We need a four-wheeled rover that crawls along the deep seafloor, carries our instruments, measures for some days and drives on to fresh mud. It must work at 6,000 m. A mission lasts up to nine months, with about 30 stops and 1 km of driving in all, and a hop shouldn't take more than ten minutes. It takes 30 kg of instruments, which bring their own buoyancy and want M10 bolts, 24 V at 1 A and RS-485. It should set off in any direction without ploughing up the spot we've just measured. I want 120 hours of work at 100 W from one battery load, and live pictures over a single optical fibre while the ship is there.

The mud is soft, with stones up to 50 mm, so it should press on the bottom with no more than 120 kg. When the ship calls, it must come up by itself with at least 25 kg of lift. In air, instruments included, the crane allows 800 kg. Ready to dive, it has to go through a container door 2.34 m wide. Expect rough landings on deck.

We'd build two a year for research institutes like ours, in our own small machine shop. The lathe takes nothing longer than 300 mm, and we have one welder and no furnace for heat treatment afterwards. Parts and bought gear should stay around 150,000 euros a rover, without instruments. I'd rather spend that on things that have to survive the depth than on exotic metal everywhere.

**Design reasoning**

**What the numbers ask**

Two cases size almost everything. On the bottom the rover weighs about 100 kg, or 245 N a wheel. On deck it weighs up to 800 kg, or 1,960 N a wheel, and a bad landing drags a wheel sideways with perhaps half of that. For the crane I double the weight. At 6,000 m the sea presses with 610 bar, 61 MPa.

A hop is 1,000 m / 30 = 33 m. Ten minutes for that means at least 5.6 cm/s.

**Turning without ploughing**

Fixed wheels with skid steering would be cheapest, with four motors fewer. But each wheel stands 625 mm ahead of or behind the middle, so every turn drags it sideways through the mud we want to measure. I steer all four wheels by ±90°, so that the rover can turn on the spot or leave sideways.

Each wheel hangs on a vertical leg outside the frame, with a wheelbase of 1,250 mm and a track of 1,930 mm. The wheel's middle lies 130 mm outboard of the steering axis. Dragging a braked wheel round takes 245 N x 0.8 x 0.13 m = 25 N m. The steering gear motor gives 30 N m rated and 45 peak. At full wheel torque the push at the rim is 75 / 0.278 = 270 N, which turns the leg with 35 N m, still under the peak.

For driving I take soft-mud drag as 0.3 of the weight: 74 N x 0.278 m = 20 N m a wheel. A 50 mm stone puts the contact 159 mm ahead of the axle, so it needs 245 N x 0.159 m = 39 N m. Together that is 59 N m, against 50 rated and 75 peak. At 18°/s the wheel runs 8.7 cm/s.

**A wheel that is also the suspension**

Air tyres collapse at depth, and a rigid wheel touches mud along a line. I put 18 hoops of 0.76 mm stainless spring strip between the hub and a 1.9 mm band. I expect 18 mm of deflection in water, to be tested. That flattens a patch of about 189 x 105 mm, so the ground pressure is 245 N over it, or 12 kPa. Twelve bent cleats, 20 mm high, give grip.

The hoops can't carry the deck load, so two laser-cut aluminium discs of 420 mm stand between the rows. The band meets them after 46 mm, and the rover stands on them on deck. The hubs are turned; strip and cleats are cut, rolled or bent, and riveted.

**Drives at 610 bar**

A dry drive needs a shaft seal against full pressure. On a 50 mm shaft the sea would push with 61 MPa x 1,963 mm² = 120 kN, far too much for bearings of this size. So each leg is one room of silicone oil, holding both gear motors. A spring piston in the lower leg, open to the sea above, keeps the oil 0.4 to 0.5 bar over the sea. An ordinary pressure shaft seal is then enough, and leg walls can be thin 6061.

All eight joints share one bearing cartridge: two taper roller bearings 40 x 68 x 19 back to back, a ground spacer, a nut, a seal and a replaceable wear sleeve. The steering joint has the hard life. On deck it sees 981 N x 0.53 m + 1,962 N x 0.13 m = 775 N m. In the 40 mm titanium spindle that is 123 MPa, against 275 for grade 2. The bearings' load centres are 42 mm apart, so each takes 18 kN. A square coupling floats in the shaft's socket, and the gearheads carry torque only.

The lathe sets the leg's shape. Its tube is 288 mm long, and a tall cap makes up the rest. The lower leg and hub tube are bored after they are welded together, because welding pulls them out of true. The caps push in and are held by radial screws, so they don't twist their leads.

**Dry boards and cells**

Electronics and battery do need dry housings. Titanium would be comfortable, but it would eat the budget. With 203.2 mm outside and 158.75 mm inside, the barrel bears 1.73 x 61 x 203.2² / (203.2² - 158.75²) = 271 MPa. 6061 yields at about 275, so it has no margin; 7075-T6, at about 500, does. The housings are longer than the lathe, so they are strings of three and four turned shells, screwed together with O-rings and thickened at the joints.

The battery is 7 x 18 lithium cells, 25.2 V and 540 Ah, or 13.6 kWh. Four drive boards, a control board and the fibre multiplexer sit on one tray.

**Frame and floats**

A flat frame of single tubes is simplest. One sling lifts at the middle of the right side and carries 53 % of the weight, so that side sees 8.3 kN x 1.5 m / 4 = 3.1 kN m. In a 50.8 mm tube with a 6.35 mm wall that is 355 MPa, which fails. A truss with two 50.8 x 3.175 mm chords 240 mm apart brings it down to 27 MPa. The open panels at the seams add bending, for 42 MPa there. The sling leans, though, and pulls the upper chord sideways with 8.3 kN x 616 / 1,110 = 4.6 kN. Two tubes under the floats' inner edges brace it, 740 mm apart, so that adds roughly 4.6 kN x 0.74 m / 6 = 570 N m, or 107 MPa, at the sling. The braces bear about 60 MPa at their welds. That matters, because without a furnace welded 6061 stays soft, at roughly 100 MPa.

At the sling, beside a weld, the upper chord would thus bear 27 + 107 = 134 MPa, and could drop the rover. So its middle piece has a 6.35 mm wall. Being stiffer, it draws about a tenth more bending, which makes 27 / 1.87 + 1.1 x 107 / 1.65 = 86 MPa. All eight middle chords are alike, so that no thin one can end up under the sling, and the spigots step down to their narrower bore. The left slings pull 3.7 kN each on the bracing tubes, 185 mm from a weld. With rigid ends that makes 3.7 x 0.185 x (1.315 / 1.5)² = 0.53 kN m there, or 99 MPa, so before release these tubes need the thicker wall too.

I split the 1,500 mm square into eight modules of sawn and coped tube, TIG-welded in a jig and pinned over turned spigots. One weldment of the whole square would be hard to keep true with no way to relieve it.

Two thicker cross tubes carry the housings and the middle floats. The legs and these tubes are held by milled clamps.

Syntactic foam, 0.46 m³ at 545 kg/m³, makes the lift. The commoner 625 kg/m³ grade would cost 0.46 x 80 = 37 kg, about all the lift I have in hand. The thick chords take 2 kg of lift, and the slip clutches and extra cells asked for below perhaps 6 + 4. So the upper middle block is 1,000 mm long instead of 800, for 12 / 0.5 = 24 litres more. The blocks are bought cut to size and get line-bent ASA skins. They shrink at depth, so their M10 bolts run in 15 mm bores.

The drop weight is a steel plate of 466 x 870 x 50.8 mm: 161 kg, or about 140 in water. It hangs on a bought acoustic release with its own cells, by a loose ring that slips out on any slope. Two pins secure it on deck.

**Cables, building and service**

Each motor has its own wet-mate cable to the electronics housing, tied along the truss. The hub cables hang in free loops, so that they can follow ±90°. A lug stops the steering at 112°, before a loop comes taut.

The near half of the frame comes first, then the cross tubes, then the far half. Legs follow, filled with oil, then housings, middle floats with the release, weight, camera, cables, top floats and wheels. To change the battery, the crew takes off one top float (six bolts) and two straps, unplugs the battery cable, hoists the housing out by its eyes and unscrews the blind cap.

**Check against the brief**

- Depth of 6,000 m: 271 MPa in the barrels and 300 at the joints, of about 500; thick bar can hold much less, so the stock needs a certificate of its strength. The end caps, one with 15 ports, have to be worked out, and all of it proved in a pressure tank.
- Nine months in seawater: zinc anodes sit on frame, housings, legs and wheels; how long they last must be calculated.
- Hop time: 6.4 minutes, or 9.1 if the wheels slip by 30 %, plus up to 0.6 for a quarter turn; met if mud trials show no more slip.
- Any direction: met, ±90° on all wheels, if the rover turns on the spot first, so that its wheels stay 912 mm from its middle and the instruments' spot lies at 750. Straight off sideways, one could roll over it at 625 + 130 = 755 mm. Each wheel must also be driven round its own 130 mm arc while it steers; braked, it would drag.
- Mud and 50 mm stones: 59 N m of 75 by calculation, but above the rated 50; to be tested on real mud.
- Weight on the bottom about 100 kg of 120, lift 30 to 40 kg against 25: estimates with the slip clutches and extra cells in, to be trimmed in a tank. Without their 10 kg it is about 90 kg, and 40 to 50. Each 1 % of its own weight that the foam soaks up in water takes 2.5 kg of lift, so its maker must state it.
- Crane limit: 697 kg, 30 of instruments and about 16 for those clutches and cells make 743 of 800 by estimate; to be weighed.
- Container door: met, 2,114 mm with the wheels straight. Part-turned wheels reach about 2,335 mm, so it travels straight.
- Rough landings: by calculation 123 MPa in the spindle and about 160 in the wheel shaft, of 275. The stop discs' bending isn't known yet and needs a sum. But the drives miss it: a wheel that scuffs can overload its gearheads, which have no slip clutch, with up to 981 N x 0.13 m = 128 N m on a steering gearhead that bears 45. Before release each gearhead needs a slip clutch on its output, set between what it must carry (35 N m to steer, 59 to drive) and its peak torque, with longer hub tubes to make room, and each steering spindle an angle sensor; to be tested.
- Instruments: met, an M10 hole grid and a port of 25.2 V, 1 A with RS-485.
- Live pictures: met, through the multiplexer and one fibre, but the model lacks a cutter to part the tether when the ship leaves; it must be added.
- 120 hours at 100 W: missed over nine months. A control board that sleeps at an estimated 0.3 W would take 2 kWh in that time, so it has a wake-up clock that switches off all else and draws under 0.01 W, or 0.07 kWh. That leaves 0.9 x 13.6 - 0.07 = 12.2 kWh, or 122 hours, and the cells' own loss, still to be tested, can easily take the 2 hours to spare. Before release the battery needs two more strings of cells, in a housing about 116 mm longer, whose extra screwed joint has to be worked out. Then 7 x 20 cells give 0.9 x 15.1 - 0.07 = 13.5 kWh, or 135 hours, from which that loss has to come.
- Cost: not costed; quotes must be set against the 150,000 euros. Aluminium hulls, common cartridges and thin oil-filled legs serve it.

Some weak spots stay open. If the crane doubles the weight, the upper chord at the right-hand sling bears about 86 MPa beside a weld, and the bracing tubes at the left slings 99 until they get the thicker wall. Softened metal holds roughly 100; a calm lift gives half those loads. Before anyone lifts the rover, the frame needs a load test. The model still has 7 x 18 cells in the shorter housing. The steering has no brake, and the model doesn't have the slip clutches, longer hub tubes and angle sensors yet, so for now the crane must set the rover down without scuffing the wheels. The hub cable loops hang to about 180 mm above the floor and one lamp cable to about 120, where a large rock could catch them; they need guards unless the buyer rules such rocks out. And a top float has to come off for every battery change.

design.py (build123d, millimetres) builds the pieces and their assembly, and ends with product, the parts list, where each made piece names the folder of its shop programs. Its other words: bodies: what moves as one, the first standing still; joins: how the copies of a body hold; joints: a tree, each at 0 in the pose drawn; stops: copies that meet at the end of a range; rolls: how it runs on the floor; springs: their two ends; cables: drawn only; order: each copy with the way it comes from, and how far; show: about six seconds of the product at work; along: threaded on before the wire is fixed; yearly: how many are made in a year; spec: the ratings, loads, sizes and flows of such a product; drives: what moves each axis; tools: tool points with their payload; tolerances: datums, sizes and fits that matter, by piece. Part 1 of 4:

FILE: design.py
"""Four-wheeled seafloor crawler rover: a ladder-truss frame on four steered legs with spring wheels."""
import math
from collections import namedtuple

from build123d import *


# ---------------------------------------------------------------- truss frame
FRAME_HALF = 750  # middle of the frame to the chords' axes
BAY = 500
LOW_Z, TOP_Z = 655, 895  # the chords' axes above the floor
DEPTH = TOP_Z - LOW_Z
CHORD_D, CHORD_WALL = 50.8, 3.175  # takes stage couplers for 48 to 51 mm tube
CHORD_R = CHORD_D / 2
BRACE_D, BRACE_WALL = 19.05, 1.6
BRACE_RUN = 186  # of a diagonal, along the chord
BRACE_LEAN = math.degrees(math.atan2(BRACE_RUN, DEPTH))
BRACE_SPAN = math.hypot(BRACE_RUN, DEPTH)
MIDDLE_UPRIGHT = 196  # from the middle of a side
CORNER_UPRIGHT, CORNER_NODE = 438, 228  # from the corner
SEAM = 2  # between two modules, the spigot's collar
SPIGOT_D, SPIGOT_BORE, SPIGOT_LONG, SPIGOT_COLLAR = 44.2, 25.4, 110, 48
MIDDLE_WALL, SPIGOT_STEP_D = 6.35, 37.85  # the middle chords are thicker, for the right-hand sling, and a spigot's end in them is narrower
PIN_D, PIN_LONG, PIN_FROM_SEAM = 8, 50, 28
FLOOD_D, FLOOD_FROM_END, BRACE_FLOOD_D = 8.2, 140, 4  # every tube floods
BRACE_CLEAR = 11  # what slides along a chord keeps this far from its axis, and passes the braces
BEARER_Y = 370  # two tubes under the floats' inner edges
CROSS_X, CROSS_WALL = (-93, 437), 6.35  # two thick tubes under housings and middle float, with the drop weight between them

# ---------------------------------------------------------------- tube clamps
CLAMP_WIDE, CLAMP_HALF, CLAMP_DROP = 56, 46, 70  # the upper leg clamp reaches CLAMP_DROP below its chord
CLAMP_SCREWS = (30, 75)  # pitch along and across the chord; they are tightened to 8 N m
CLAMP_TAP = 18
CAP_GAP, CAP_EAR, CAP_R, CAP_FILLET = 1, 13, 31, 6.5
CROSS_CLAMP_BACK = 42  # from the chord's axis
COLLAR_D, CLAMP_BORE, COLLAR_FILLET, SLIT = 76, 63.54, 10, 2
PINCH_Y, LOWER_PINCH, UPPER_PINCH = 43, (-20, 20), (-61, -45)
CLAMP_GRIP, CLAMP_RELIEF, ACCESS_D = 34, 64.5, 9  # the upper clamp grips the tube under its closure, and is clear of the cap and its screws

# ---------------------------------------------------------------- legs
LEG_X, LEG_OUT = 625, 85  # the steering axis stands LEG_OUT outside the chord
LEG_Y = FRAME_HALF + LEG_OUT
AXLE_Z, WHEEL_OUT = 278, 130
STEER_RANGE = 90
STEER_Z, DRIVE_OUT = 587, 83  # motor-side faces of the two bearing housings
LEG_D, LEG_BORE, LEG_LONG, LEG_TOP = 63.5, 53.975, 288, 940  # the tube is as long as the lathe allows, and a tall cap makes up the rest
LOWER_D, LOWER_BORE, LOWER_NECK, LOWER_NECK_LONG, LOWER_END = 76, 60.325, 74, 26, 14
HUB_TUBE_D, HUB_TUBE_BORE, HUB_TUBE_LONG, OIL_PORT = 76.2, 63.5, 196, 12  # with room for the brake and the lead's loop

# Bearing cartridge, alike in all eight joints; z runs from the housing's motor-side face
FLANGE_D, FLANGE_T, FLANGE_PCD, FLANGE_SCREWS, FLANGE_TAP = 94, 12, 85, 6, 11
FLANGE_STEP = 40  # degrees; the screws stand on the side that the load opens, where a driver passes the lower leg
CARTRIDGE_D, CARTRIDGE_LONG, CARTRIDGE_HEAD, CARTRIDGE_WAIST = 86, 81, 20, 61
BEARING_BORE, BEARING_OD, BEARING_T = 40, 68, 19  # taper roller bearing 32008
JOURNAL_D, BEARING_SEAT = BEARING_BORE + 0.015, BEARING_OD - 0.02  # m5 and N7
BEARING_BACKS = (-37, -48)  # the outer rings' backs, on either side of the waist
SEAL_D, SEAL_OD, SEAL_W, SEAL_FLOOR = 50, 72, 7, -69  # pressure shaft seal, in a bore to DIN 3760
TRACK_D, TRACK_BORE, TRACK_LONG, TRACK_Z = 50.5, SEAL_D - 0.08, 14, -82  # its lips run on a hard-coated sleeve, which is pressed on, and changed when worn
CLIP_T, CLIP_LUG, CLIP_B, CLIP_HOLE, CLIP_GROOVE, CLIP_SLOT, CLIP_GAP = 2.5, 7.8, 6.4, 3, 75, 2.65, 9.6  # circlip DIN 472, 72 x 2.5, keeps the seal in against the oil
NUT_FLATS, NUT_T, NUT_PITCH = 46, 9, 1.5  # M40 x 1.5; a 46 socket, 63.3 across, enters the bore and tightens it to 100 N m
SPACER_D, SPACER_BORE, SPACER_LONG = 46, 40.1, BEARING_BACKS[0] - BEARING_BACKS[1]  # between the inner rings, ground to set their play
SHAFT_TOP, SHAFT_THREAD_END, SHAFT_RELIEF, SHAFT_SHOULDER = -8, -18.5, 3, -83
SOCKET, SOCKET_DEEP, SOCKET_R = 24.1, 21, 4.2
COUPLING, COUPLING_R, COUPLING_FIT, COUPLING_EDGE, COUPLING_PLAY = 24, 5.5, 0.02, 0.4, 0.5  # 42CrMo4 as sold, 30 HRC, for the key's pressure
PLATE_T, PLATE_SPIGOT, PLATE_SINK, HEAD_ROOM = 4, 7, 6, 9.5
PLATE_OIL_PCD, OIL_WAY, OIL_GROOVE = 56, 4, 1  # a groove leads each oil way out from under the gearhead
MOTOR_FACE = PLATE_T + PLATE_SPIGOT
LUG_R, LUG_LONG, LUG_ANGLE = 38, 16, 30  # the steering stop, met at 112 degrees each way

# Gear motors, with the faces of 52 and 62 mm planetary gearheads as sold
# Keys to DIN 6885 A: length, width, height, depth in shaft and hub. They bear 210 and 235 MPa at peak torque, and the couplings are bonded on as well
Gearhead = namedtuple("Gearhead", "d long pilot pilot_long pcd shaft neck shoulder reach key")
STEER_GEAR = Gearhead(d=52, long=92, pilot=32, pilot_long=3, pcd=40, shaft=12, neck=15, shoulder=4.2, reach=34, key=(28, 4, 4, 2.5, 1.8))
WHEEL_GEAR = Gearhead(d=62, long=88, pilot=40, pilot_long=5, pcd=52, shaft=14, neck=17, shoulder=9, reach=39, key=(28, 5, 5, 3, 2.3))
MOTOR_TAP = 10
STEER_MOTOR, STEER_ENCODER, WHEEL_MOTOR, WHEEL_BRAKE, WHEEL_ENCODER = (45, 62), (40, 22), (56, 36), (40, 18), (40, 8)  # diameter, length
LEAD_SOCKET, LEAD_SOCKET_AT, LEAD_PLUG = (7, 14, 4), (-12, 0), (10, 24)  # keyed, 8 ways: on the wheel's encoder, and in line in the steering's lead
WHEEL_KEY, WHEEL_KEY_Z = (25, 8, 7, 4, 3.3), SHAFT_SHOULDER - 16

# Spindle foot and oil compensator
COLLAR_T, FOOT_D, FOOT_LONG, FOOT_PLAY, CYLINDER_D, CYLINDER_DEEP = 4, 66, 40, 0.08, 64, 148
MOUTH_DEEP, MOUTH_LEAD = 56, 4  # the piston's O-ring passes all cross holes untouched, and then meets a cone
LOWER_TOP = STEER_Z + SHAFT_SHOULDER - COLLAR_T
FOOT_SCREWS = ((225, 8), (315, 8), (45, 18), (135, 18))  # angle, depth under the collar; the upper two meet the stop lug
FOOT_TAP, VENT_D = 14, 5  # the piston's top edge shows in the vents when the leg is full
OIL_TUBE_D, OIL_TUBE_WALL, OIL_TUBE_LONG, OIL_TUBE_SEAT_D, OIL_TUBE_SEAT, OIL_BORE = 9.525, 1.2, 146, 9.6, 14, 7
OIL_TUBE_TIP = (0.7, 2.5)  # a cone that opens the O-ring: depth, length
PISTON_LONG, PISTON_DEEP, PISTON_PLAY = 32, 52, 0.6  # as filled; at 6,000 m the oil has shrunk, and the piston stands 28 lower, with 36 to spare
SPRING_SEAT, SPRING_SEAT_DEEP = 52, 18
SPRING_D, SPRING_WIRE, SPRING_COILS, SPRING_FREE = 50, 3.2, 5.5, 146  # 0.51 bar as filled, 0.36 at depth, 0.57 at the upper stop
SPRING_FITTED = PISTON_DEEP - FOOT_LONG + 2 * SPRING_SEAT_DEEP
STROKE = (PISTON_DEEP + PISTON_LONG - CYLINDER_DEEP, PISTON_DEEP - FOOT_LONG)

# The drives' caps are pushed in and held by three radial screws, so that they don't turn their leads
Closure = namedtuple("Closure", "mouth bore first_screw")
LEG_CLOSURE, HUB_CLOSURE = Closure(mouth=57, bore=55, first_screw=270), Closure(mouth=68, bore=66, first_screw=90)
CAP_PILOT, CAP_LEAD, CAP_RING_Z, CAP_LONG = 11, (0.6, 2), 17.5, 22  # from the shoulder: the mouth, the cone after it, the O-ring, the tip
CAP_SCREWS, CAP_SCREW_Z, CAP_SCREW_TAP = 3, 5.5, 8
GROOVE = {2: (2.65, 1.65), 3: (3.6, 2.45)}  # O-ring cord: groove width, gland depth
LEG_CAP_FLOOR, LEG_CAP_HOLLOW, HUB_CAP_FLOOR, HUB_CAP_HOLLOW, HUB_CAP_HEAD = 14, 33, 19, 56, 8
LEG_CAP_HEAD = LEG_TOP - STEER_Z - PLATE_T - LEG_LONG
LEG_PORTS, HUB_PORTS = ((-10.5, 0), (11, 0)), ((0, -10), (0, 18))  # connector, then valve or fill plug
PORT_D, PORT_PITCH, PORT_TAP = 11.11, 1.27, 16  # 7/16-20 UNF, for micro wet-mate bulkhead connectors of up to 8 contacts
FILL_D, FILL_PITCH = 10, 1
BULKHEAD_TAIL, BULKHEAD_D, BULKHEAD_HIGH, PLUG_END = 12, 15.5, 26, 105

# ---------------------------------------------------------------- wheels; z runs outboard from the wheel's middle
# Hoops and band are spring strip to EN 10151, C1500, which yields at 1,300 MPa. In water a wheel gives 18 of its 46 mm; on deck it stands on its stop discs.
BAND_D, BAND_WIDE, BAND_T, HOOP_T = 516, 105, 1.9, 0.76
HUB_D, HUB_FACE, HUB_PILOT, HUB_PILOT_LONG, RING_BORE = 180, 53.5, 116, 6, 108
HOOP_WIDE, ROW, HOOPS = 30, 37.5, 6
HOOP_LAP, HOOP_STEP = 8, 0.8  # a hoop's ends lap under its screw, so many degrees each way; a short flat lifts the second over the first
HOOP_R = (BAND_D / 2 - BAND_T - HUB_D / 2 - HOOP_STEP) / 2
HOOP_TAP, RIVET_HOLE = 13, 5.1  # a driver reaches the hoop's screw through the rivet's hole
STATIONS = [(k * 180 / HOOPS - 90, (0,) if k % 2 else (-ROW, ROW)) for k in range(2 * HOOPS)]  # a cleat's angle, and the rows with a hoop there
CLEAT_HIGH, CLEAT_T, CLEAT_FOOT, CLEAT_BEND = 20, 2.66, 16, 2.7
BAND_SEAM, BAND_GAP = (STATIONS[0][0] + STATIONS[1][0]) / 2, 0.5  # the band's ends butt between two cleats, on a riveted splice
SPLICE_T, SPLICE_ANGLE = CLEAT_T, 11
LONG_GRIP, SHORT_GRIP = 5.4, 4.6
DISC_D, DISC_T, DISC_INNER, WINDOW_D, WINDOW_PCD, WINDOWS = 420, 4.76, 16.4, 40, 304, 18
RING_FACE = DISC_INNER + DISC_T
HUB_PCD, HUB_BOLTS, HUB_COUNTERBORE, HUB_SINK, HUB_TAP = 130, 10, 14, 10, 18
HUB_SEAT = DRIVE_OUT - SHAFT_SHOULDER - WHEEL_OUT
STUB_D, STUB_LONG, STUB_TAP, BOSS_D, BOSS_END = 30, 32, 27, 52, 70
HUB_CAP_D, HUB_CAP_END, HUB_CAP_SINK = 74, 92, 12.5

# ---------------------------------------------------------------- floats, straps, drop weight
FLOAT, FLOAT_Y = (970, 570, 155), 615
MIDDLE_FLOAT, MIDDLE_FLOAT_X = (1210, 670, 232), 85  # its middle
TRIM_FLOAT, TRIM_AT, WELL_D = (1000, 650, 187), (120, 0), 160  # on the middle float, with a well for the release
SKIN_T, SKIN_BEND, SKIN_GAP = 3, 3, 0.2
STRAP_X, STRAP_BOLT, BEARER_BOLT_X, CROSS_BOLT_Y = 121, 72, 300, 250
FLOAT_HOLES = [(s * STRAP_X, FLOAT_Y - FRAME_HALF + t * STRAP_BOLT) for s in (-1, 1) for t in (-1, 1)] + [(s * BEARER_BOLT_X, FLOAT_Y - BEARER_Y) for s in (-1, 1)]
MIDDLE_HOLES = [(x - MIDDLE_FLOAT_X, s * CROSS_BOLT_Y) for x in CROSS_X for s in (-1, 1)]
FLOAT_Z, DECK_Z = TOP_Z + CHORD_R, LOW_Z + CHORD_R
WASHER_D, WASHER_T = 30, 2.5  # ISO 7093 M10
FLOAT_BORE = 15  # round the M10 bolts, with room for the foam to shrink at depth
WEIGHT, WEIGHT_R, WEIGHT_X, WEIGHT_HOLE = (466, 870, 50.8), 20, sum(CROSS_X) / 2, 18
RELEASE_D, RELEASE_HIGH, RELEASE_FOOT, RELEASE_FOOT_T, RELEASE_PCD, INSERT_DEEP = 90, 204, 150, 8, 128, 16  # its transducer stands clear of the floats
LINK_Z, LINK_HIGH, LINK_RING, LINK_WIRE, LINK_BOSS, LINK_TAP = 14, 70, 56, 12, (35, 22), 20  # over the weight; a ring that swings on the release's bolt
JAW_WIDE, JAW_DEEP, LINK_WAY = 20, 34, 104  # the ring lies loose in the jaw, and leaves it on any slope
BOLT_D, BOLT_LONG, BOLT_PULL = 16, 40, 28  # the release draws this bolt out of the ring
DISH_D, DISH_BORE, DISH_T, DISH_FITTED = 31.5, 16.3, 1.75, 2.1  # disc spring A 31.5, 2.45 free; a third of a turn past contact (9 N m) gives 2.7 kN
CONE_D, CONE_SHANK, CONE_LONG, CONE_Y, CONE_HOLE = 20, 30, 12, 200, (25, 16)  # two cones in the float hold the weight across, and stay free in it as the foam shrinks at depth
DECK_PIN_D, DECK_PIN_LONG, DECK_PIN_HOLE, DECK_PIN_DEEP, DECK_PIN_Y = 12, 92.5, 12.5, 38, 410  # two pins secure the weight on deck, and are pulled at the launch
BALL_WAY_D, BALL_WAY_IN = 14, 29.5  # an upright hole, so far from the weight's edge, lets a pin's ball spring out
ANODE_D, ANODE_T, ANODE_Y, ANODE_TAP = 60, 22, 380, 16
WHEEL_ANODE_PCD, COLLAR_ANODE, COLLAR_ANODE_Z = 160, (105, 28), 140  # wheels and legs are insulated from the frame, and have their own zinc
COLLAR_SCREW_X, COLLAR_SEAT, COLLAR_GAP = 45, 12, 0.5  # a collar anode's screws from its axis; their seats and a half's face from its middle
STRAP_WIDE, EAR_END, STRAP_GAP = 30, 17, 1  # the bolts draw a housing's strap tight across that gap
TIE_ROD_LONG, TIE_ROD_PROUD = 505, 17.5

# ---------------------------------------------------------------- pressure housings; z runs along the shells
HOUSING_D, HOUSING_BORE, SHELL_LONG, SHELLS = 203.2, 158.75, 240, (3, 4)  # electronics and battery, in shells for the lathe's length
RIM_D, BARREL = 215.9, (104, 220)  # a shell is thicker at its joints: 300 MPa there at 610 bar, and 275 in the barrel between
HOUSING_CLOSURE = (174, 10, 3, 170, 2, 28)  # screwed, with grease: sealing bore, its length, O-ring cord, thread, pitch, length in all
HOUSING_X, HOUSING_Y, HOUSING_Z = -120, 560, 794
END_CAP_HEAD, BLIND_CAP_LONG = 36, 82  # walls and ends for 610 bar
SPANNER_D, SPANNER_DEEP, SHELL_SPANNER_Z = 10, 5, 230  # every shell and cap takes a pin spanner
EYE_AT, EYE_TAP = (-80, 0), 16  # lifting eyes
EYE_D, EYE_LONG, EYE_COLLAR, EYE_COLLAR_HIGH, EYE_OUTER, EYE_INNER = 8, 13, 20, 6, 36, 20  # DIN 580, M8
PACK_D, PACK_LONG = 155.5, 927  # eight layers of sixteen DD cells, 33.5 x 111.4
CUSHION_BORE, CUSHION_T = 116, 23  # a foam ring on each end is squeezed by a fifth, and takes up the 1.2 mm that the hull shortens at depth
PORT_PCD, RING_PORTS = 124, 12
PORTS = [(PORT_PCD / 2 * math.cos(a), PORT_PCD / 2 * math.sin(a)) for a in (math.tau * (k + 0.5) / RING_PORTS for k in range(RING_PORTS))] + [(-30, 0), (-6, -17), (-6, 17)]
BATTERY_PORTS = [(0, 0), (-45, 0)]  # connector, relief valve
SADDLE_T, SADDLE_HIGH, SADDLE_BOLT = 38, 56, 121
SEAT_D = 213  # a shallow waist on each shell's collar; the two saddles bear on opposite ends of it
SEAT = (CROSS_X[0] - HOUSING_X - SADDLE_T / 2 - 0.1, CROSS_X[1] - HOUSING_X - (SHELLS[0] - 1) * SHELL_LONG + SADDLE_T / 2 + 0.1)
CHORD_STRAP = (CHORD_R, 3.04, CHORD_R, STRAP_BOLT, 11)  # radius, thickness, axis to the ears, bolt from the axis, hole
HOUSING_STRAP = (SEAT_D / 2, 1.52, HOUSING_Z - DECK_Z - SADDLE_HIGH - STRAP_GAP, SADDLE_BOLT, 9)

# Tray and boards; x runs from the connector cap's inner face
TRAY_LONG, TRAY_WIDE, TRAY_T, TRAY_DROP, TRAY_LIP = 680, 145, 1.9, 16, 16
NECK_LONG, NECK_WIDE, TAB_LONG, TAB_SCREW_Y, TAB_SCREW_DROP, TAB_TAP = 96, 56, 30, 16, 35, 11
STANDOFF_HIGH, STANDOFF_HOLE, BOARD_T, BOARD_INSET = 8, 4.2, 1.6, 5
CONTROL_BOARD, CONTROL_X = (130, 110), 168
DRIVE_BOARD, DRIVE_X = (100, 90), (294, 404, 514, 624)
MUX, MUX_HOLES, MUX_TAP = (76, 57, 20), (66, 47), 6  # the fibre multiplexer hangs under the control board
# The drivers limit the motors' current to what the gearheads bear: 0.13 N m/A x 676 x 0.62 and 0.18 N m/A x 308 x 0.7 give 45 and 75 N m at 0.83 and 1.93 A
STEER_TRIP, WHEEL_TRIP = 0.85, 1.95  # where the drivers chop, at the top of the ripple
SUPPLY_VOLTS, STEER_AMPS, WHEEL_AMPS, BRAKE_AMPS = 25.2, 0.9, 2, 0.25
DRIVE_SOCKETS = {"bus": (-40, 0), "steer": (16, 37), "wheel": (12, -37)}
CONTROL_SOCKETS = {"battery": (-54, 32), "stop": (-56, 10), "link": (-56, -10), "camera": (-56, -30), "lamp 1": (-26, -46), "lamp 2": (-8, -46), "instrument": (14, -46),
                   **{f"leg {k + 1}": (56, 30 - 20 * k) for k in range(4)}}

# ---------------------------------------------------------------- camera post
POST_Y, POST_D, POST_NECK, POST_NECK_LONG, POST_LONG, POST_FLAT, POST_FLAT_LONG, POST_TAP = 125, 64, 46, 24, 166, 29, 80, 24
POST_X = STRAP_BOLT - FRAME_HALF
POST_PLATE = (2 * (STRAP_BOLT + EAR_END), 50, 9.53)
PEG_D, PEG_LONG, PEG_Y = 8, 16, BAY / 2 - FLOOD_FROM_END - POST_Y  # stands in a flood hole, and keeps the post upright
POST_TOP = LOW_Z - CHORD_R - POST_PLATE[2]
POST_SCREWS, POST_SCREW_TAP = (108, 146), 18  # under the post's top
BRACKET_T = 4.76
BRACKET = [(-20, -90), (20, -90), (20, -170), (50, -190), (50, -222), (-60, -222), (-75, -288), (-128, -288), (-112, -142), (-20, -120)]  # from the post's top
CAMERA_D, CAMERA_LONG, CAMERA_AT = 70, 185, (2, -203)
LAMP_D, LAMP_LONG, LAMPS_AT = 84, 72, ((-99, -270), (-80, -160))
PAD_PITCH, PAD_PROUD, PAD_TAP = 26, 2, 10

# ---------------------------------------------------------------- instrument plate and stop switch, under the right end; x runs outward from the chord
CARRIER_WIDE, CARRIER_OUT = 2 * POST_Y + STRAP_WIDE + 20, 140
CARRIER_GRID = (90, 50, 2, 4)  # holes for M10: pitch and count, along x and y
SWITCH_X, SWITCH_D, SWITCH_HIGH, SWITCH_TAP, STOP_KEY_T, SWITCH_GLAND = 115, 40, 40, 13, 12, (20, 36)  # the gland: height, reach

# ---------------------------------------------------------------- cables and their ties
CABLE_D, LOW_COUNT, HIGH_COUNT = 10, 4, 3  # cables in the two bundles
TIE_WIDE, TIE_T, TIE_HEAD = 4.8, 1.3, (5.6, 8, 7.9)
TIED_R, TIED_STEP = CHORD_R + CABLE_D / 2 + 0.3, 19.5  # a tied cable's axis from the tube's, and degrees to its neighbour

PITCH = {3: 0.5, 4: 0.7, 5: 0.8, 6: 1, 8: 1.25, 10: 1.5, 12: 1.75, 16: 2}
CLEARANCE = {3: 3.2, 4: 4.5, 5: 5.5, 6: 6.6, 8: 9, 10: 11, 12: 13}
UP, DOWN = (Align.CENTER, Align.CENTER, Align.MIN), (Align.CENTER, Align.CENTER, Align.MAX)


# ================================================================ features
def broken(outline):
    """The corners of an outline; a third number on a point chamfers that corner."""
    corners = []
    for before, point, after in zip(outline[-1:] + outline[:-1], outline, outline[1:] + outline[:1]):
        for other in (before, after) if len(point) > 2 else ():
            share = point[2] / math.dist(point[:2], other[:2])
            corners.append((point[0] + (other[0] - point[0]) * share, point[1] + (other[1] - point[1]) * share))
        corners += [point] * (len(point) == 2)
    return corners


def half_section(outline):
    """The sketch of a turned piece, from its (radius, z) outline."""
    with BuildSketch(Plane.XZ, mode=Mode.PRIVATE) as section:
        Polygon(*broken(outline), align=None)
    return section.sketch


def ring_section(outside, bore, plane=Plane.XY):
    with BuildSketch(plane, mode=Mode.PRIVATE) as section:
        Circle(outside / 2)
        Circle(bore / 2, mode=Mode.SUBTRACT)
    return section.sketch


def tap_drill(d, pitch=None):
    return round(d - (pitch or PITCH[d]) + 0.01, 1)


def drilled(d, depth):
    Cylinder(d / 2, depth, align=DOWN, mode=Mode.SUBTRACT)


def tapped(d, depth, pitch=None, through=0):
    """A tapped hole; the tap drill goes three pitches deeper, or right through."""
    drilled(d, depth)
    drilled(tap_drill(d, pitch), through or depth + 3 * (pitch or PITCH[d]))


def radial(angle, radius, z=0):
    """A place on a cylinder about z, with its own z pointing outward."""
    return Rot(0, 0, angle) * Pos(radius, 0, z) * Rot(0, 90, 0)


def circle_of(pcd, count, start=0):
    return [(pcd / 2 * math.cos(a), pcd / 2 * math.sin(a)) for a in (math.radians(start + 360 * k / count) for k in range(count))]


def corners_of(long, wide):
    return [(a * long / 2, b * wide / 2) for a in (-1, 1) for b in (-1, 1)]


def facing(points, z, way=1):
    """Places at height z that look up, or down."""
    return [Pos(x, y, z) * Rot(0 if way > 0 else 180, 0, 0) for x, y in points]


def groove(radius, root, middle, cord, way=1):
    half = way * GROOVE[cord][0] / 2
    return [(radius, middle - half), (root, middle - half), (root, middle + half), (radius, middle + half)]


def male_closure(closure, z):
    """The outline of a sealed, screwed spigot, from its shoulder at z up to its tip."""
    bore, land, cord, thread, pitch, long = closure
    relief, r = thread / 2 - 0.8 * pitch, bore / 2 - 0.04
    return [(r, z), *groove(r, bore / 2 - GROOVE[cord][1], z + land / 2, cord), (r, z + land), (relief, z + land),
            (relief, z + land + 2 * pitch), (thread / 2, z + land + 2 * pitch), (thread / 2, z + long, 0.8 * pitch)]


def female_closure(closure, z, way):
    """The outline of its socket, from the mouth at z to the floor of the thread's relief."""
    bore, land, cord, thread, pitch, long = closure
    relief, floor = thread / 2 + 0.2, long + 2 * pitch
    return [(bore / 2, z, 0.6), (bore / 2, z + way * (land + 1)), (thread / 2, z + way * (land + 1)), (thread / 2, z + way * long),
            (relief, z + way * long), (relief, z + way * floor)]


def cap_socket(closure, z):
    """The outline of a drive's closure in its tube, from the mouth at z down."""
    mouth, bore, step = closure.mouth / 2, closure.bore / 2, z - CAP_PILOT
    return [(mouth, z, 0.6), (mouth, step), (bore + CAP_LEAD[0], step), (bore, step - CAP_LEAD[1]), (bore, z - CAP_LONG - 1)]


def cap_spigot(closure):
    """The outline of the cap's side of it, from the shoulder on z = 0 up to the tip."""
    pilot, r, step = closure.mouth / 2 - 0.1, closure.bore / 2 - 0.04, CAP_PILOT - 0.5
    return [(pilot, 0), (pilot, step, 0.3), (r, step), *groove(r, closure.bore / 2 - GROOVE[2][1], CAP_RING_Z, 2), (r, CAP_LONG, 0.6)]


def cap_screws(closure, across, z, way=1):
    """The radial screws' places on that diameter; in the cap, which stands the other way up, way is -1."""
    return [radial(way * (closure.first_screw + 360 * k / CAP_SCREWS), across / 2, z) for k in range(CAP_SCREWS)]


FLANGE_HOLES = circle_of(FLANGE_PCD, 360 // FLANGE_STEP, 90 - FLANGE_STEP * (FLANGE_SCREWS - 1) / 2)[:FLANGE_SCREWS]
HUB_HOLES, RELEASE_HOLES = circle_of(HUB_PCD, HUB_BOLTS), circle_of(RELEASE_PCD, 3)
OIL_HOLES = circle_of(PLATE_OIL_PCD, 2)
CLAMP_HOLES = corners_of(*CLAMP_SCREWS)


# ================================================================ truss frame
CORNER_CHORD_LONG, MIDDLE_CHORD_LONG = FRAME_HALF - BAY / 2 - SEAM / 2, BAY - SEAM
CORNER_CHORD_HOLES = [(FRAME_HALF - BAY / 2 - PIN_FROM_SEAM, PIN_D), (FLOOD_FROM_END, FLOOD_D)]
MIDDLE_CHORD_HOLES = [(PIN_FROM_SEAM - BAY / 2, PIN_D), (BAY / 2 - PIN_FROM_SEAM, PIN_D), (BAY / 2 - FLOOD_FROM_END, FLOOD_D), (FLOOD_FROM_END - BAY / 2, FLOOD_D)]
BEARER_LONG, CROSS_LONG = 2 * (FRAME_HALF - BRACE_CLEAR), 2 * (FRAME_HALF - CROSS_CLAMP_BACK)
BEARER_HOLES = [(s * x, d) for s in (-1, 1) for x, d in ((BEARER_BOLT_X, CLEARANCE[10]), (FRAME_HALF - FLOOD_FROM_END, FLOOD_D))]
CROSS_HOLES = [(s * x, d) for s in (-1, 1) for x, d in ((CROSS_BOLT_Y, CLEARANCE[10]), (ANODE_Y, CLEARANCE[8]), (HOUSING_Y, FLOOD_D),
                                                        (HOUSING_Y - SADDLE_BOLT, CLEARANCE[8]), (HOUSING_Y + SADDLE_BOLT, CLEARANCE[8]))]


def chord_tube(start, end, holes, wall=CHORD_WALL):
    """Chord tube along x, with upright holes through both walls."""
    with BuildPart() as tube:
        extrude(ring_section(CHORD_D, CHORD_D - 2 * wall, Plane.YZ.offset(start)), amount=end - start)
        for x, d in holes:
            with Locations((x, 0, 0)):
                Hole(d / 2, CHORD_D)
    return tube.part


def make_corner_chord():
    with BuildPart() as chord:
        add(chord_tube(-CHORD_D, CORNER_CHORD_LONG, CORNER_CHORD_HOLES))
        split(bisect_by=Plane((0, 0, 0), z_dir=(1, -1, 0)))
    return chord.part


def make_middle_chord():
    return chord_tube(-MIDDLE_CHORD_LONG / 2, MIDDLE_CHORD_LONG / 2, MIDDLE_CHORD_HOLES, MIDDLE_WALL)


DECK_PIN_HOLES = [Pos(s * DECK_PIN_Y, CHORD_R, 0) * Rot(-90, 0, 0) for s in (-1, 1)]


def make_cross_tube():
    with BuildPart() as tube:
        add(chord_tube(-CROSS_LONG / 2, CROSS_LONG / 2, CROSS_HOLES, CROSS_WALL))
        with Locations(*DECK_PIN_HOLES):
            drilled(DECK_PIN_HOLE, CHORD_D)
    return tube.part


def make_float_bearer():
    with BuildPart() as bearer:
        add(chord_tube(-BEARER_LONG / 2, BEARER_LONG / 2, BEARER_HOLES))
        with Locations((-FRAME_HALF, 0, 0), (FRAME_HALF, 0, 0)):
            Cylinder(CHORD_R, 2 * CHORD_D, rotation=(90, 0, 0), mode=Mode.SUBTRACT)
    return bearer.part


def brace(span, lean):
    """A brace along x, coped at both ends to chords that lean from z by that angle."""
    with BuildPart() as tube:
        extrude(ring_section(BRACE_D, BRACE_D - 2 * BRACE_WALL, Plane.YZ), amount=span / 2 - BRACE_D / 2, both=True)
        with Locations((-span / 2, 0, 0), (span / 2, 0, 0)):
            Cylinder(CHORD_R, 4 * CHORD_D, rotation=(0, lean, 0), mode=Mode.SUBTRACT)
        Hole(BRACE_FLOOD_D / 2, BRACE_D)
    return tube.part


def make_upright():
    return brace(DEPTH, 0)


def make_diagonal():
    return brace(BRACE_SPAN, BRACE_LEAN)


def make_corner_post():
    with BuildPart() as post:
        extrude(ring_section(BRACE_D, BRACE_D - 2 * BRACE_WALL, Plane.YZ), amount=DEPTH / 2 - CHORD_R, both=True)
        Hole(BRACE_FLOOD_D / 2, BRACE_D)
    return post.part


def spigot_outline():
    r, step, end = SPIGOT_D / 2, SPIGOT_STEP_D / 2, SPIGOT_LONG / 2  # the upper end goes into the middle chord
    return [(SPIGOT_BORE / 2, -end), (r, -end, 2), (r, -SEAM / 2), (SPIGOT_COLLAR / 2, -SEAM / 2), (SPIGOT_COLLAR / 2, SEAM / 2), (step, SEAM / 2), (step, end, 2), (SPIGOT_BORE / 2, end)]


def make_truss_spigot():
    with BuildPart() as spigot:
        revolve(half_section(spigot_outline()), Axis.Z)
        with Locations(*[radial(0, SPIGOT_D / 2, s * PIN_FROM_SEAM) for s in (-1, 1)]):
            drilled(PIN_D, SPIGOT_D)
    return spigot.part


# ================================================================ tube clamps
def cap_section():
    """Across the chord, whose axis is the origin; the cap lies toward +y."""
    with BuildSketch(mode=Mode.PRIVATE) as section:
        Circle(CAP_R)
        with Locations((0, CAP_GAP + CAP_EAR / 2)):
            Rectangle(2 * CLAMP_HALF, CAP_EAR)
        split(bisect_by=Plane.XZ.offset(-CAP_GAP), keep=Keep.BOTTOM)
        fillet([v for v in section.vertices() if abs(v.Y - CAP_GAP - CAP_EAR) < 0.01 and abs(v.X) < CAP_R], CAP_FILLET)
        Circle(CHORD_R, mode=Mode.SUBTRACT)
    return section.sketch


def make_clamp_cap():
    with BuildPart() as cap:
        extrude(cap_section(), amount=CLAMP_WIDE / 2, both=True)
        with Locations(*[Pos(x, CAP_GAP + CAP_EAR, z) * Rot(-90, 0, 0) for z, x in CLAMP_HOLES]):
            drilled(CLEARANCE[8], CAP_EAR)
    return cap.part


def cross_clamp_section():
    with BuildSketch(mode=Mode.PRIVATE) as section:
        with Locations((0, -(BRACE_CLEAR + CROSS_CLAMP_BACK) / 2)):
            Rectangle(2 * CLAMP_HALF, CROSS_CLAMP_BACK - BRACE_CLEAR)
        chamfer(section.vertices().group_by(Axis.Y)[0], 4)
        Circle(CHORD_R, mode=Mode.SUBTRACT)
    return section.sketch


def make_cross_clamp():
    with BuildPart() as clamp:
        extrude(cross_clamp_section(), amount=CLAMP_WIDE / 2, both=True)
        with Locations(*[Pos(x, -BRACE_CLEAR, z) * Rot(-90, 0, 0) for z, x in CLAMP_HOLES]):
            tapped(8, CLAMP_TAP)
    return clamp.part


def leg_clamp_plan():
    """The leg's axis is the origin, and the chord crosses at +y."""
    with BuildSketch(mode=Mode.PRIVATE) as plan:
        Circle(COLLAR_D / 2)
        Rectangle(CLAMP_WIDE, LEG_OUT - BRACE_CLEAR, align=(Align.CENTER, Align.MIN))
        fillet([v for v in plan.vertices() if 1 < v.Y < COLLAR_D / 2], COLLAR_FILLET)
    return plan.sketch


def leg_clamp(drop, pinch):
    face = LEG_OUT - BRACE_CLEAR
    with BuildPart() as clamp:
        extrude(Pos(0, 0, -drop) * leg_clamp_plan(), amount=drop + CLAMP_HALF)
        Hole(CLAMP_BORE / 2)
        chamfer(clamp.edges().filter_by(GeomType.CIRCLE).filter_by(lambda e: abs(e.radius - LEG_D / 2) < 0.1), 0.6)
        with Locations((0, LEG_OUT, 0)):
            Cylinder(CHORD_R, COLLAR_D, rotation=(0, 90, 0), mode=Mode.SUBTRACT)
        with Locations(*[Pos(x, face, z) * Rot(-90, 0, 0) for x, z in CLAMP_HOLES]):
            tapped(8, CLAMP_TAP)
        with Locations(*[Pos(-CLAMP_WIDE / 2, PINCH_Y, z) * Rot(0, -90, 0) for z in pinch]):
            drilled(CLEARANCE[8], CLAMP_WIDE / 2)
            drilled(8, CLAMP_WIDE)
        Box(SLIT, face, 4 * drop, align=(Align.CENTER, Align.MIN, Align.CENTER), mode=Mode.SUBTRACT)
    return clamp.part


ACCESS_HOLES = cap_screws(LEG_CLOSURE, COLLAR_D + 2, LEG_TOP - LEG_CAP_HEAD - CAP_SCREW_Z - TOP_Z)


def make_upper_leg_clamp():
    with BuildPart() as clamp:
        add(leg_clamp(CLAMP_DROP, UPPER_PINCH))
        with Locations((0, 0, CLAMP_HALF)):
            drilled(CLAMP_RELIEF, CLAMP_HALF + CLAMP_DROP - CLAMP_GRIP)
        with Locations(*ACCESS_HOLES):
            drilled(ACCESS_D, COLLAR_D / 4)
    return clamp.part


def make_lower_leg_clamp():
    return leg_clamp(CLAMP_HALF, LOWER_PINCH)


# ================================================================ bearing cartridge
def bearing_housing_outline(skirt=0):
    """A skirt is what the stop lug is cut from."""
    end, seat, r = -CARTRIDGE_LONG, BEARING_SEAT / 2, CARTRIDGE_D / 2
    clip = SEAL_FLOOR - SEAL_W
    nose = [(r, end - skirt, 0.5), (LUG_R, end - skirt, 0.5), (LUG_R, end)] if skirt else [(r, end, 0.5)]
    return [(seat, 0, 0.8), (FLANGE_D / 2, 0, 0.5), (FLANGE_D / 2, -CARTRIDGE_HEAD), (r, -CARTRIDGE_HEAD - 8), *nose,
            (SEAL_OD / 2, end, 0.6), (SEAL_OD / 2, clip - CLIP_SLOT), (CLIP_GROOVE / 2, clip - CLIP_SLOT), (CLIP_GROOVE / 2, clip), (SEAL_OD / 2, clip),
            (SEAL_OD / 2, SEAL_FLOOR), (seat, SEAL_FLOOR, 0.6), (seat, BEARING_BACKS[1]), (CARTRIDGE_WAIST / 2, BEARING_BACKS[1]),
            (CARTRIDGE_WAIST / 2, BEARING_BACKS[0]), (seat, BEARING_BACKS[0])]


def bearing_housing(skirt=0):
    with BuildPart() as housing:
        revolve(half_section(bearing_housing_outline(skirt)), Axis.Z)
        with Locations(*FLANGE_HOLES):
            tapped(5, FLANGE_TAP)
    return housing.part


def make_wheel_bearing_housing():
    return bearing_housing()


def make_steering_bearing_housing():
    with BuildPart() as housing:
        add(bearing_housing(LUG_LONG))
        with BuildSketch(Plane.XY.offset(-CARTRIDGE_LONG)):
            Circle(FLANGE_D / 2)
            Polygon((0, 0), *[circle_of(2 * FLANGE_D, 1, 90 + s * LUG_ANGLE / 2)[0] for s in (-1, 1)], align=None, mode=Mode.SUBTRACT)
        extrude(amount=-LUG_LONG, mode=Mode.SUBTRACT)
    return housing.part


PLATE_RINGS, PLATE_FLOOR = (-PLATE_SPIGOT / 2, PLATE_T + PLATE_SPIGOT / 2), PLATE_SINK - PLATE_SPIGOT


def motor_holes(gear):
    return circle_of(gear.pcd, 4, 45)


def motor_plate_outline(gear):
    r, root, pilot, recess = BEARING_OD / 2 - 0.05, BEARING_OD / 2 - GROOVE[2][1], gear.pilot / 2 + 0.02, (gear.pcd + HEAD_ROOM) / 2
    return [(pilot, PLATE_FLOOR), (recess, PLATE_FLOOR), (recess, -PLATE_SPIGOT, 0.3), (r, -PLATE_SPIGOT, 0.6), *groove(r, root, PLATE_RINGS[0], 2), (r, 0), (FLANGE_D / 2, 0, 0.5),
            (FLANGE_D / 2, PLATE_T, 0.5), (r, PLATE_T), *groove(r, root, PLATE_RINGS[1], 2), (r, MOTOR_FACE, 0.6), (pilot, MOTOR_FACE, 0.5)]


def motor_plate(gear):
    with BuildPart() as plate:
        revolve(half_section(motor_plate_outline(gear)), Axis.Z)
        with Locations(*FLANGE_HOLES, *motor_holes(gear)):
            Hole(CLEARANCE[5] / 2)
        with Locations(*OIL_HOLES):
            Hole(OIL_WAY / 2)
        with PolarLocations(PLATE_OIL_PCD / 2, len(OIL_HOLES)), Locations((0, 0, MOTOR_FACE)):
            Box(3 * OIL_WAY, OIL_WAY, OIL_GROOVE, align=(Align.MIN, Align.CENTER, Align.MAX), mode=Mode.SUBTRACT)
    return plate.part


def make_steering_motor_plate():
    return motor_plate(STEER_GEAR)


def make_wheel_motor_plate():
    return motor_plate(WHEEL_GEAR)


def shaft_journal():
    """What spindle and wheel shaft share, from the nut's thread down to the seat of the wear sleeve."""
    r, relief, shoulder = BEARING_BORE / 2, BEARING_BORE / 2 - 0.8 * NUT_PITCH, BEARING_BACKS[1] - BEARING_T
    return [(r, SHAFT_TOP, 0.8 * NUT_PITCH), (r, SHAFT_THREAD_END), (relief, SHAFT_THREAD_END), (relief, SHAFT_THREAD_END - SHAFT_RELIEF), (JOURNAL_D / 2, SHAFT_THREAD_END - SHAFT_RELIEF),
            (JOURNAL_D / 2, shoulder), (SEAL_D / 2, shoulder, 0.8)]


def spacer_outline():
    return [(SPACER_BORE / 2, 0, 0.5), (SPACER_D / 2, 0, 0.3), (SPACER_D / 2, SPACER_LONG, 0.3), (SPACER_BORE / 2, SPACER_LONG, 0.5)]


def make_bearing_spacer():
    with BuildPart() as spacer:
        revolve(half_section(spacer_outline()), Axis.Z)
    return spacer.part


def make_bearing_nut():
    with BuildPart() as nut:
        extrude(hexagon(NUT_FLATS), amount=NUT_T)
        Hole(BEARING_BORE / 2)
    return nut.part


def socket_section():
    with BuildSketch(mode=Mode.PRIVATE) as section:
        RectangleRounded(SOCKET, SOCKET, SOCKET_R)
    return section.sketch


FOOT_TOP = SHAFT_SHOULDER - COLLAR_T
FOOT_END = FOOT_TOP - FOOT_LONG
SPRING_TOP = FOOT_END + SPRING_SEAT_DEEP


def spindle_outline():
    r, tube = (FOOT_D - FOOT_PLAY) / 2, OIL_TUBE_SEAT_D / 2
    return [(OIL_BORE / 2, SHAFT_TOP), *shaft_journal(), (SEAL_D / 2, SHAFT_SHOULDER), (LOWER_NECK / 2, SHAFT_SHOULDER, 0.5), (LOWER_NECK / 2, FOOT_TOP), (r, FOOT_TOP), (r, FOOT_END, 1),
            (SPRING_SEAT / 2, FOOT_END, 1), (SPRING_SEAT / 2, SPRING_TOP), (tube, SPRING_TOP, 0.4), (tube, SPRING_TOP + OIL_TUBE_SEAT), (OIL_BORE / 2, SPRING_TOP + OIL_TUBE_SEAT)]


def make_steering_spindle():
    with BuildPart() as spindle:
        revolve(half_section(spindle_outline()), Axis.Z)
        extrude(Pos(0, 0, SHAFT_TOP) * socket_section(), amount=-SOCKET_DEEP, mode=Mode.SUBTRACT)
        with Locations(*[radial(angle, FOOT_D / 2, FOOT_TOP - down) for angle, down in FOOT_SCREWS]):
            tapped(6, FOOT_TAP)
    return spindle.part


STUB_END = SHAFT_SHOULDER - STUB_LONG


def wheel_shaft_outline():
    r = STUB_D / 2 - 0.015
    return [(0, SHAFT_TOP), *shaft_journal(), (SEAL_D / 2, SHAFT_SHOULDER, 0.3), (r, SHAFT_SHOULDER), (r, STUB_END, 1), (0, STUB_END)]


def keyseat(key, shaft_d, z):
    """The sketch of a key's seat on the +x side of a shaft, at its floor."""
    with BuildSketch(Plane((shaft_d / 2 - key[3], 0, z), (0, 0, 1), (1, 0, 0)), mode=Mode.PRIVATE) as seat:
        SlotOverall(key[0], key[1])
    return seat.sketch


def make_wheel_shaft():
    with BuildPart() as shaft:
        revolve(half_section(wheel_shaft_outline()), Axis.Z)
        extrude(Pos(0, 0, SHAFT_TOP) * socket_section(), amount=-SOCKET_DEEP, mode=Mode.SUBTRACT)
        extrude(keyseat(WHEEL_KEY, STUB_D, WHEEL_KEY_Z), amount=WHEEL_KEY[2], mode=Mode.SUBTRACT)
        with Locations(*facing([(0, 0)], STUB_END, -1)):
            tapped(12, STUB_TAP)
    return shaft.part


def coupling_section():
    with BuildSketch(mode=Mode.PRIVATE) as section:
        RectangleRounded(COUPLING, COUPLING, COUPLING_R)
    return section.sketch


COUPLING_END = SHAFT_TOP - SOCKET_DEEP + COUPLING_PLAY


def coupling_long(gear):
    return MOTOR_FACE - gear.shoulder - COUPLING_PLAY - COUPLING_END


def coupling(gear):
    with BuildPart() as block:
        extrude(coupling_section(), amount=coupling_long(gear))
        Hole((gear.shaft + COUPLING_FIT) / 2)
        chamfer(block.faces().filter_by(Axis.Z).edges(), COUPLING_EDGE)
        Box(gear.shaft / 2 + gear.key[4], gear.key[1], coupling_long(gear), align=(Align.MIN, Align.CENTER, Align.MIN), mode=Mode.SUBTRACT)
    return block.part


def make_steering_coupling():
    return coupling(STEER_GEAR)


def make_wheel_coupling():
    return coupling(WHEEL_GEAR)


# ================================================================ leg
def motor_flange(bore):
    """The end of a motor tube that takes the motor plate."""
    return [(bore / 2, PLATE_SPIGOT + 0.5), (BEARING_OD / 2, PLATE_SPIGOT + 0.5), (BEARING_OD / 2, 0, 0.8), (FLANGE_D / 2, 0, 0.5), (FLANGE_D / 2, FLANGE_T, 0.5)]


def closed_end(closure, z, bore):
    socket = cap_socket(closure, z)
    return [*socket, (bore / 2, socket[-1][1])]


def leg_housing_outline():
    step = LOW_Z - CLAMP_HALF - STEER_Z - PLATE_T  # the lower clamp stands on this shoulder
    return [*motor_flange(LEG_BORE), (LOWER_NECK / 2, FLANGE_T), (LOWER_NECK / 2, step, 0.5), (LEG_D / 2, step), (LEG_D / 2, LEG_LONG, 0.6), *closed_end(LEG_CLOSURE, LEG_LONG, LEG_BORE)]


LEG_CAP_SCREWS, HUB_CAP_SCREWS = cap_screws(LEG_CLOSURE, LEG_D, LEG_LONG - CAP_SCREW_Z), cap_screws(HUB_CLOSURE, HUB_TUBE_D, HUB_TUBE_LONG - CAP_SCREW_Z)


def make_leg_housing():
    with BuildPart() as housing:
        revolve(half_section(leg_housing_outline()), Axis.Z)
        with Locations(*facing(FLANGE_HOLES, 0, -1)):
            drilled(CLEARANCE[5], FLANGE_T)
        with Locations(*LEG_CAP_SCREWS):
            drilled(CLEARANCE[4], 6)
    return housing.part


def hub_tube_outline():
    return [*motor_flange(HUB_TUBE_BORE), (HUB_TUBE_D / 2, FLANGE_T), (HUB_TUBE_D / 2, HUB_TUBE_LONG, 0.5), *closed_end(HUB_CLOSURE, HUB_TUBE_LONG, HUB_TUBE_BORE)]


def make_hub_tube():
    """Its flange and its seats are finished after the lower leg is welded on."""
    with BuildPart() as tube:
        revolve(half_section(hub_tube_outline()), Axis.Z)
        with Locations(*facing(FLANGE_HOLES, 0, -1)):
            drilled(CLEARANCE[5], FLANGE_T)
        with Locations(radial(-90, HUB_TUBE_D / 2, DRIVE_OUT - PLATE_T)):
            drilled(OIL_PORT, OIL_PORT)
        with Locations(*HUB_CAP_SCREWS):
            drilled(CLEARANCE[4], 6)
    return tube.part


def drive_cap_outline(closure, outside, head, hollow, floor):
    """The shoulder lies on z = 0, the head below it."""
    return [(0, -head), (outside / 2, -head, 1), (outside / 2, 0, 0.5), *cap_spigot(closure), (hollow / 2, CAP_LONG, 0.5), (hollow / 2, floor - head), (0, floor - head)]


def leg_cap_outline():
    return drive_cap_outline(LEG_CLOSURE, LEG_D - 0.2, LEG_CAP_HEAD, LEG_CAP_HOLLOW, LEG_CAP_FLOOR)


def hub_end_cap_outline():
    return drive_cap_outline(HUB_CLOSURE, HUB_TUBE_D, HUB_CAP_HEAD, HUB_CAP_HOLLOW, HUB_CAP_FLOOR)


def drive_cap(outline, closure, head, floor, ports):
    with BuildPart() as cap:
        revolve(half_section(outline), Axis.Z)
        for port, d in zip(facing(ports, -head, -1), (PORT_D, FILL_D)):
            with Locations(port):
                drilled(d, floor)
        with Locations(*cap_screws(closure, closure.mouth, CAP_SCREW_Z, -1)):
            tapped(4, CAP_SCREW_TAP)
    return cap.part


def make_leg_cap():
    return drive_cap(leg_cap_outline(), LEG_CLOSURE, LEG_CAP_HEAD, LEG_CAP_FLOOR, LEG_PORTS)


def make_hub_end_cap():
    return drive_cap(hub_end_cap_outline(), HUB_CLOSURE, HUB_CAP_HEAD, HUB_CAP_FLOOR, HUB_PORTS)


LOWER_AXLE = AXLE_Z - LOWER_TOP


def lower_leg_outline():
    end = LOWER_AXLE + LOWER_END
    return [(FOOT_D / 2, 0, 0.8), (LOWER_NECK / 2, 0, 0.3), (LOWER_NECK / 2, -LOWER_NECK_LONG), (LOWER_D / 2, -LOWER_NECK_LONG - 2), (LOWER_D / 2, end),
            (LOWER_BORE / 2, end), (LOWER_BORE / 2, -CYLINDER_DEEP), (CYLINDER_D / 2, -CYLINDER_DEEP), (CYLINDER_D / 2, -MOUTH_DEEP - MOUTH_LEAD), (FOOT_D / 2, -MOUTH_DEEP)]


def make_lower_leg():
    with BuildPart() as leg:
        revolve(half_section(lower_leg_outline()), Axis.Z)
        with Locations((0, 0, LOWER_AXLE)):
            Cylinder(HUB_TUBE_D / 2, 2 * LOWER_D, rotation=(90, 0, 0), mode=Mode.SUBTRACT)
        with Locations(*[radial(angle, LOWER_D / 2, -down) for angle, down in FOOT_SCREWS]):
            drilled(CLEARANCE[6], 10)
        with Locations(*[radial(angle, LOWER_D / 2, -PISTON_DEEP) for angle in (0, 180)]):
            drilled(VENT_D, 10)
    return leg.part


PISTON_RING_Z, PISTON_BORE = (SPRING_SEAT_DEEP - PISTON_LONG) / 2 - SPRING_SEAT_DEEP, 9.8


def piston_outline():
    r, bore = (CYLINDER_D - PISTON_PLAY) / 2, PISTON_BORE / 2
    return [(SPRING_SEAT / 2, 0, 1), (r, 0, 0.6), *groove(r, CYLINDER_D / 2 - GROOVE[3][1], PISTON_RING_Z, 3, -1), (r, -PISTON_LONG, 0.6), (bore, -PISTON_LONG, 0.3),
            *groove(bore, OIL_TUBE_D / 2 + GROOVE[2][1], PISTON_RING_Z, 2), (bore, -SPRING_SEAT_DEEP, 0.5), (SPRING_SEAT / 2, -SPRING_SEAT_DEEP)]


def make_compensator_piston():
    with BuildPart() as piston:
        revolve(half_section(piston_outline()), Axis.Z)
    return piston.part

def oil_tube_outline():
    r, bore = OIL_TUBE_D / 2, OIL_TUBE_D / 2 - OIL_TUBE_WALL
    return [(bore, 0), (r, 0), (r, OIL_TUBE_TIP[1] - OIL_TUBE_LONG), (r - OIL_TUBE_TIP[0], -OIL_TUBE_LONG), (bore, -OIL_TUBE_LONG)]


def make_oil_tube():
    with BuildPart() as tube:
        revolve(half_section(oil_tube_outline()), Axis.Z)
    return tube.part


def make_compensator_spring():
    with BuildPart() as spring:
        extrude(ring_section(SPRING_D, SPRING_D - 2 * SPRING_WIRE), amount=SPRING_FITTED)
    return spring.part


# ================================================================ wheel
def hoop_angles(row):
    return [angle for angle, rows in STATIONS if row in rows]


def hub_disc_outline():
    return [(HUB_PILOT / 2, RING_FACE, 0.5), (HUB_D / 2, RING_FACE, 0.5), (HUB_D / 2, HUB_FACE, 1), (BOSS_D / 2, HUB_FACE), (BOSS_D / 2, BOSS_END, 1),
            (STUB_D / 2, BOSS_END, 0.5), (STUB_D / 2, HUB_SEAT, 0.8), (HUB_PILOT / 2, HUB_SEAT)]


def make_hub_disc():
    with BuildPart() as disc:
        revolve(half_section(hub_disc_outline()), Axis.Z)
        with Locations(*facing(HUB_HOLES, HUB_FACE)):
            drilled(CLEARANCE[8], HUB_FACE)
            drilled(HUB_COUNTERBORE, HUB_SINK)
        with Locations(*[radial(angle, HUB_D / 2, ROW) for angle in hoop_angles(ROW)]):
            tapped(6, HOOP_TAP)
        Box(STUB_D / 2 + WHEEL_KEY[4], WHEEL_KEY[1], BOSS_END, align=(Align.MIN, Align.CENTER, Align.MIN), mode=Mode.SUBTRACT)
    return disc.part


def middle_ring_outline():
    r, end = HUB_PILOT / 2 - 0.04, DISC_INNER + HUB_PILOT_LONG
    return [(RING_BORE / 2, -end, 0.5), (r, -end, 0.6), (r, -DISC_INNER), (HUB_D / 2, -DISC_INNER, 0.5), (HUB_D / 2, DISC_INNER, 0.5), (r, DISC_INNER), (r, end, 0.6), (RING_BORE / 2, end, 0.5)]


def make_middle_ring():
    with BuildPart() as ring:
        revolve(half_section(middle_ring_outline()), Axis.Z)
        with Locations(*HUB_HOLES):
            Hole(CLEARANCE[8] / 2)
        with Locations(*[radial(angle, HUB_D / 2) for angle in hoop_angles(0)]):
            tapped(6, HOOP_TAP)
    return ring.part


def inner_ring_outline():
    return [(HUB_PILOT / 2, -HUB_FACE, 1), (HUB_D / 2, -HUB_FACE, 1), (HUB_D / 2, -RING_FACE, 0.5), (HUB_PILOT / 2, -RING_FACE, 0.5)]


WHEEL_ANODES = facing(circle_of(WHEEL_ANODE_PCD, 2), -HUB_FACE, -1)


def make_inner_ring():
    with BuildPart() as ring:
        revolve(half_section(inner_ring_outline()), Axis.Z)
        with Locations(*facing(HUB_HOLES, -RING_FACE)):
            tapped(8, HUB_TAP)
        with Locations(*[radial(angle, HUB_D / 2, -ROW) for angle in hoop_angles(-ROW)]):
            tapped(6, HOOP_TAP)
        with Locations(*WHEEL_ANODES):
            tapped(8, ANODE_TAP)
    return ring.part


def hub_cap_outline():
    bore, rim, seat = BOSS_D / 2 + 0.1, HUB_FACE + 0.5, HUB_CAP_END - HUB_CAP_SINK
    return [(bore, rim, 0.5), (HUB_CAP_D / 2, rim, 0.5), (HUB_CAP_D / 2, HUB_CAP_END, 3), (13, HUB_CAP_END, 1), (13, seat), (CLEARANCE[12] / 2, seat), (CLEARANCE[12] / 2, BOSS_END), (bore, BOSS_END)]


def make_hub_cap():
    with BuildPart() as cap:
        revolve(half_section(hub_cap_outline()), Axis.Z)
    return cap.part


def stop_disc_sketch():
    with BuildSketch(mode=Mode.PRIVATE) as disc:
        Circle(DISC_D / 2)
        Circle(HUB_PILOT / 2 + 0.15, mode=Mode.SUBTRACT)
        with Locations(*HUB_HOLES):
            Circle(CLEARANCE[8] / 2, mode=Mode.SUBTRACT)
        with PolarLocations(WINDOW_PCD / 2, WINDOWS):
            Circle(WINDOW_D / 2, mode=Mode.SUBTRACT)
    return disc.sketch


def make_stop_disc():
    with BuildPart() as disc:
        extrude(stop_disc_sketch(), amount=DISC_T)
    return disc.part


def make_spring_hoop():
    """The hub lies toward -x, and the band toward +x."""
    half = HOOP_STEP / 2
    with BuildPart() as hoop:
        with BuildSketch():
            with BuildLine():
                tips = []
                for r in (HOOP_R, HOOP_R - HOOP_T):
                    Line((-half, r), (half, r))
                    tips += [CenterArc((-half, 0), r, 90, 90 + HOOP_LAP) @ 1, CenterArc((half, 0), r, 90, -270 - HOOP_LAP) @ 1]
                Line(tips[0], tips[2])
                Line(tips[1], tips[3])
            make_face()
        extrude(amount=HOOP_WIDE / 2, both=True)
        for angle, d in ((0, RIVET_HOLE), (180, CLEARANCE[6])):
            with Locations(radial(angle, HOOP_R + half)):
                drilled(d, 4 * HOOP_T)
    return hoop.part


LONG_RIVETS = [(angle, z) for angle, rows in STATIONS for z in rows]  # through cleat, band and hoop
SHORT_RIVETS = [(angle, z) for angle, rows in STATIONS if 0 in rows for z in (-ROW, ROW)]
SPLICE_RIVETS = [(BAND_SEAM + s * SPLICE_ANGLE / 4, z) for s in (-1, 1) for z in (-ROW, 0, ROW)]


def make_tread_band():
    with BuildPart() as band:
        extrude(ring_section(BAND_D, BAND_D - 2 * BAND_T), amount=BAND_WIDE / 2, both=True)
        with Locations(*[radial(angle, BAND_D / 2, z) for angle, z in LONG_RIVETS + SHORT_RIVETS + SPLICE_RIVETS]):
            drilled(RIVET_HOLE, 2 * BAND_T)
        with Locations(radial(BAND_SEAM, BAND_D / 2)):
            Box(BAND_WIDE, BAND_GAP, 4 * BAND_T, mode=Mode.SUBTRACT)
    return band.part


def make_band_splice():
    r = BAND_D / 2 - BAND_T
    with BuildPart() as splice:
        with BuildSketch(Plane.XZ.rotated((0, 0, BAND_SEAM - SPLICE_ANGLE / 2))):
            with Locations((r - SPLICE_T / 2, 0)):
                Rectangle(SPLICE_T, BAND_WIDE)
        revolve(axis=Axis.Z, revolution_arc=SPLICE_ANGLE)
        with Locations(*[radial(angle, r, z) for angle, z in SPLICE_RIVETS]):
            drilled(RIVET_HOLE, 2 * SPLICE_T)
    return splice.part


def angle_section(plane, start, corner, high, t, bend):
    """Sheet that runs along x from start, and turns up with its outside at corner."""
    with BuildSketch(plane, mode=Mode.PRIVATE) as section:
        Polygon((start, 0), (corner, 0), (corner, high), (corner - t, high), (corner - t, t), (start, t), align=None)
        for x, y, radius in ((corner, 0, bend + t), (corner - t, t, bend)):
            fillet(section.vertices().sort_by_distance((x, y, 0))[0], radius)
    return section.sketch
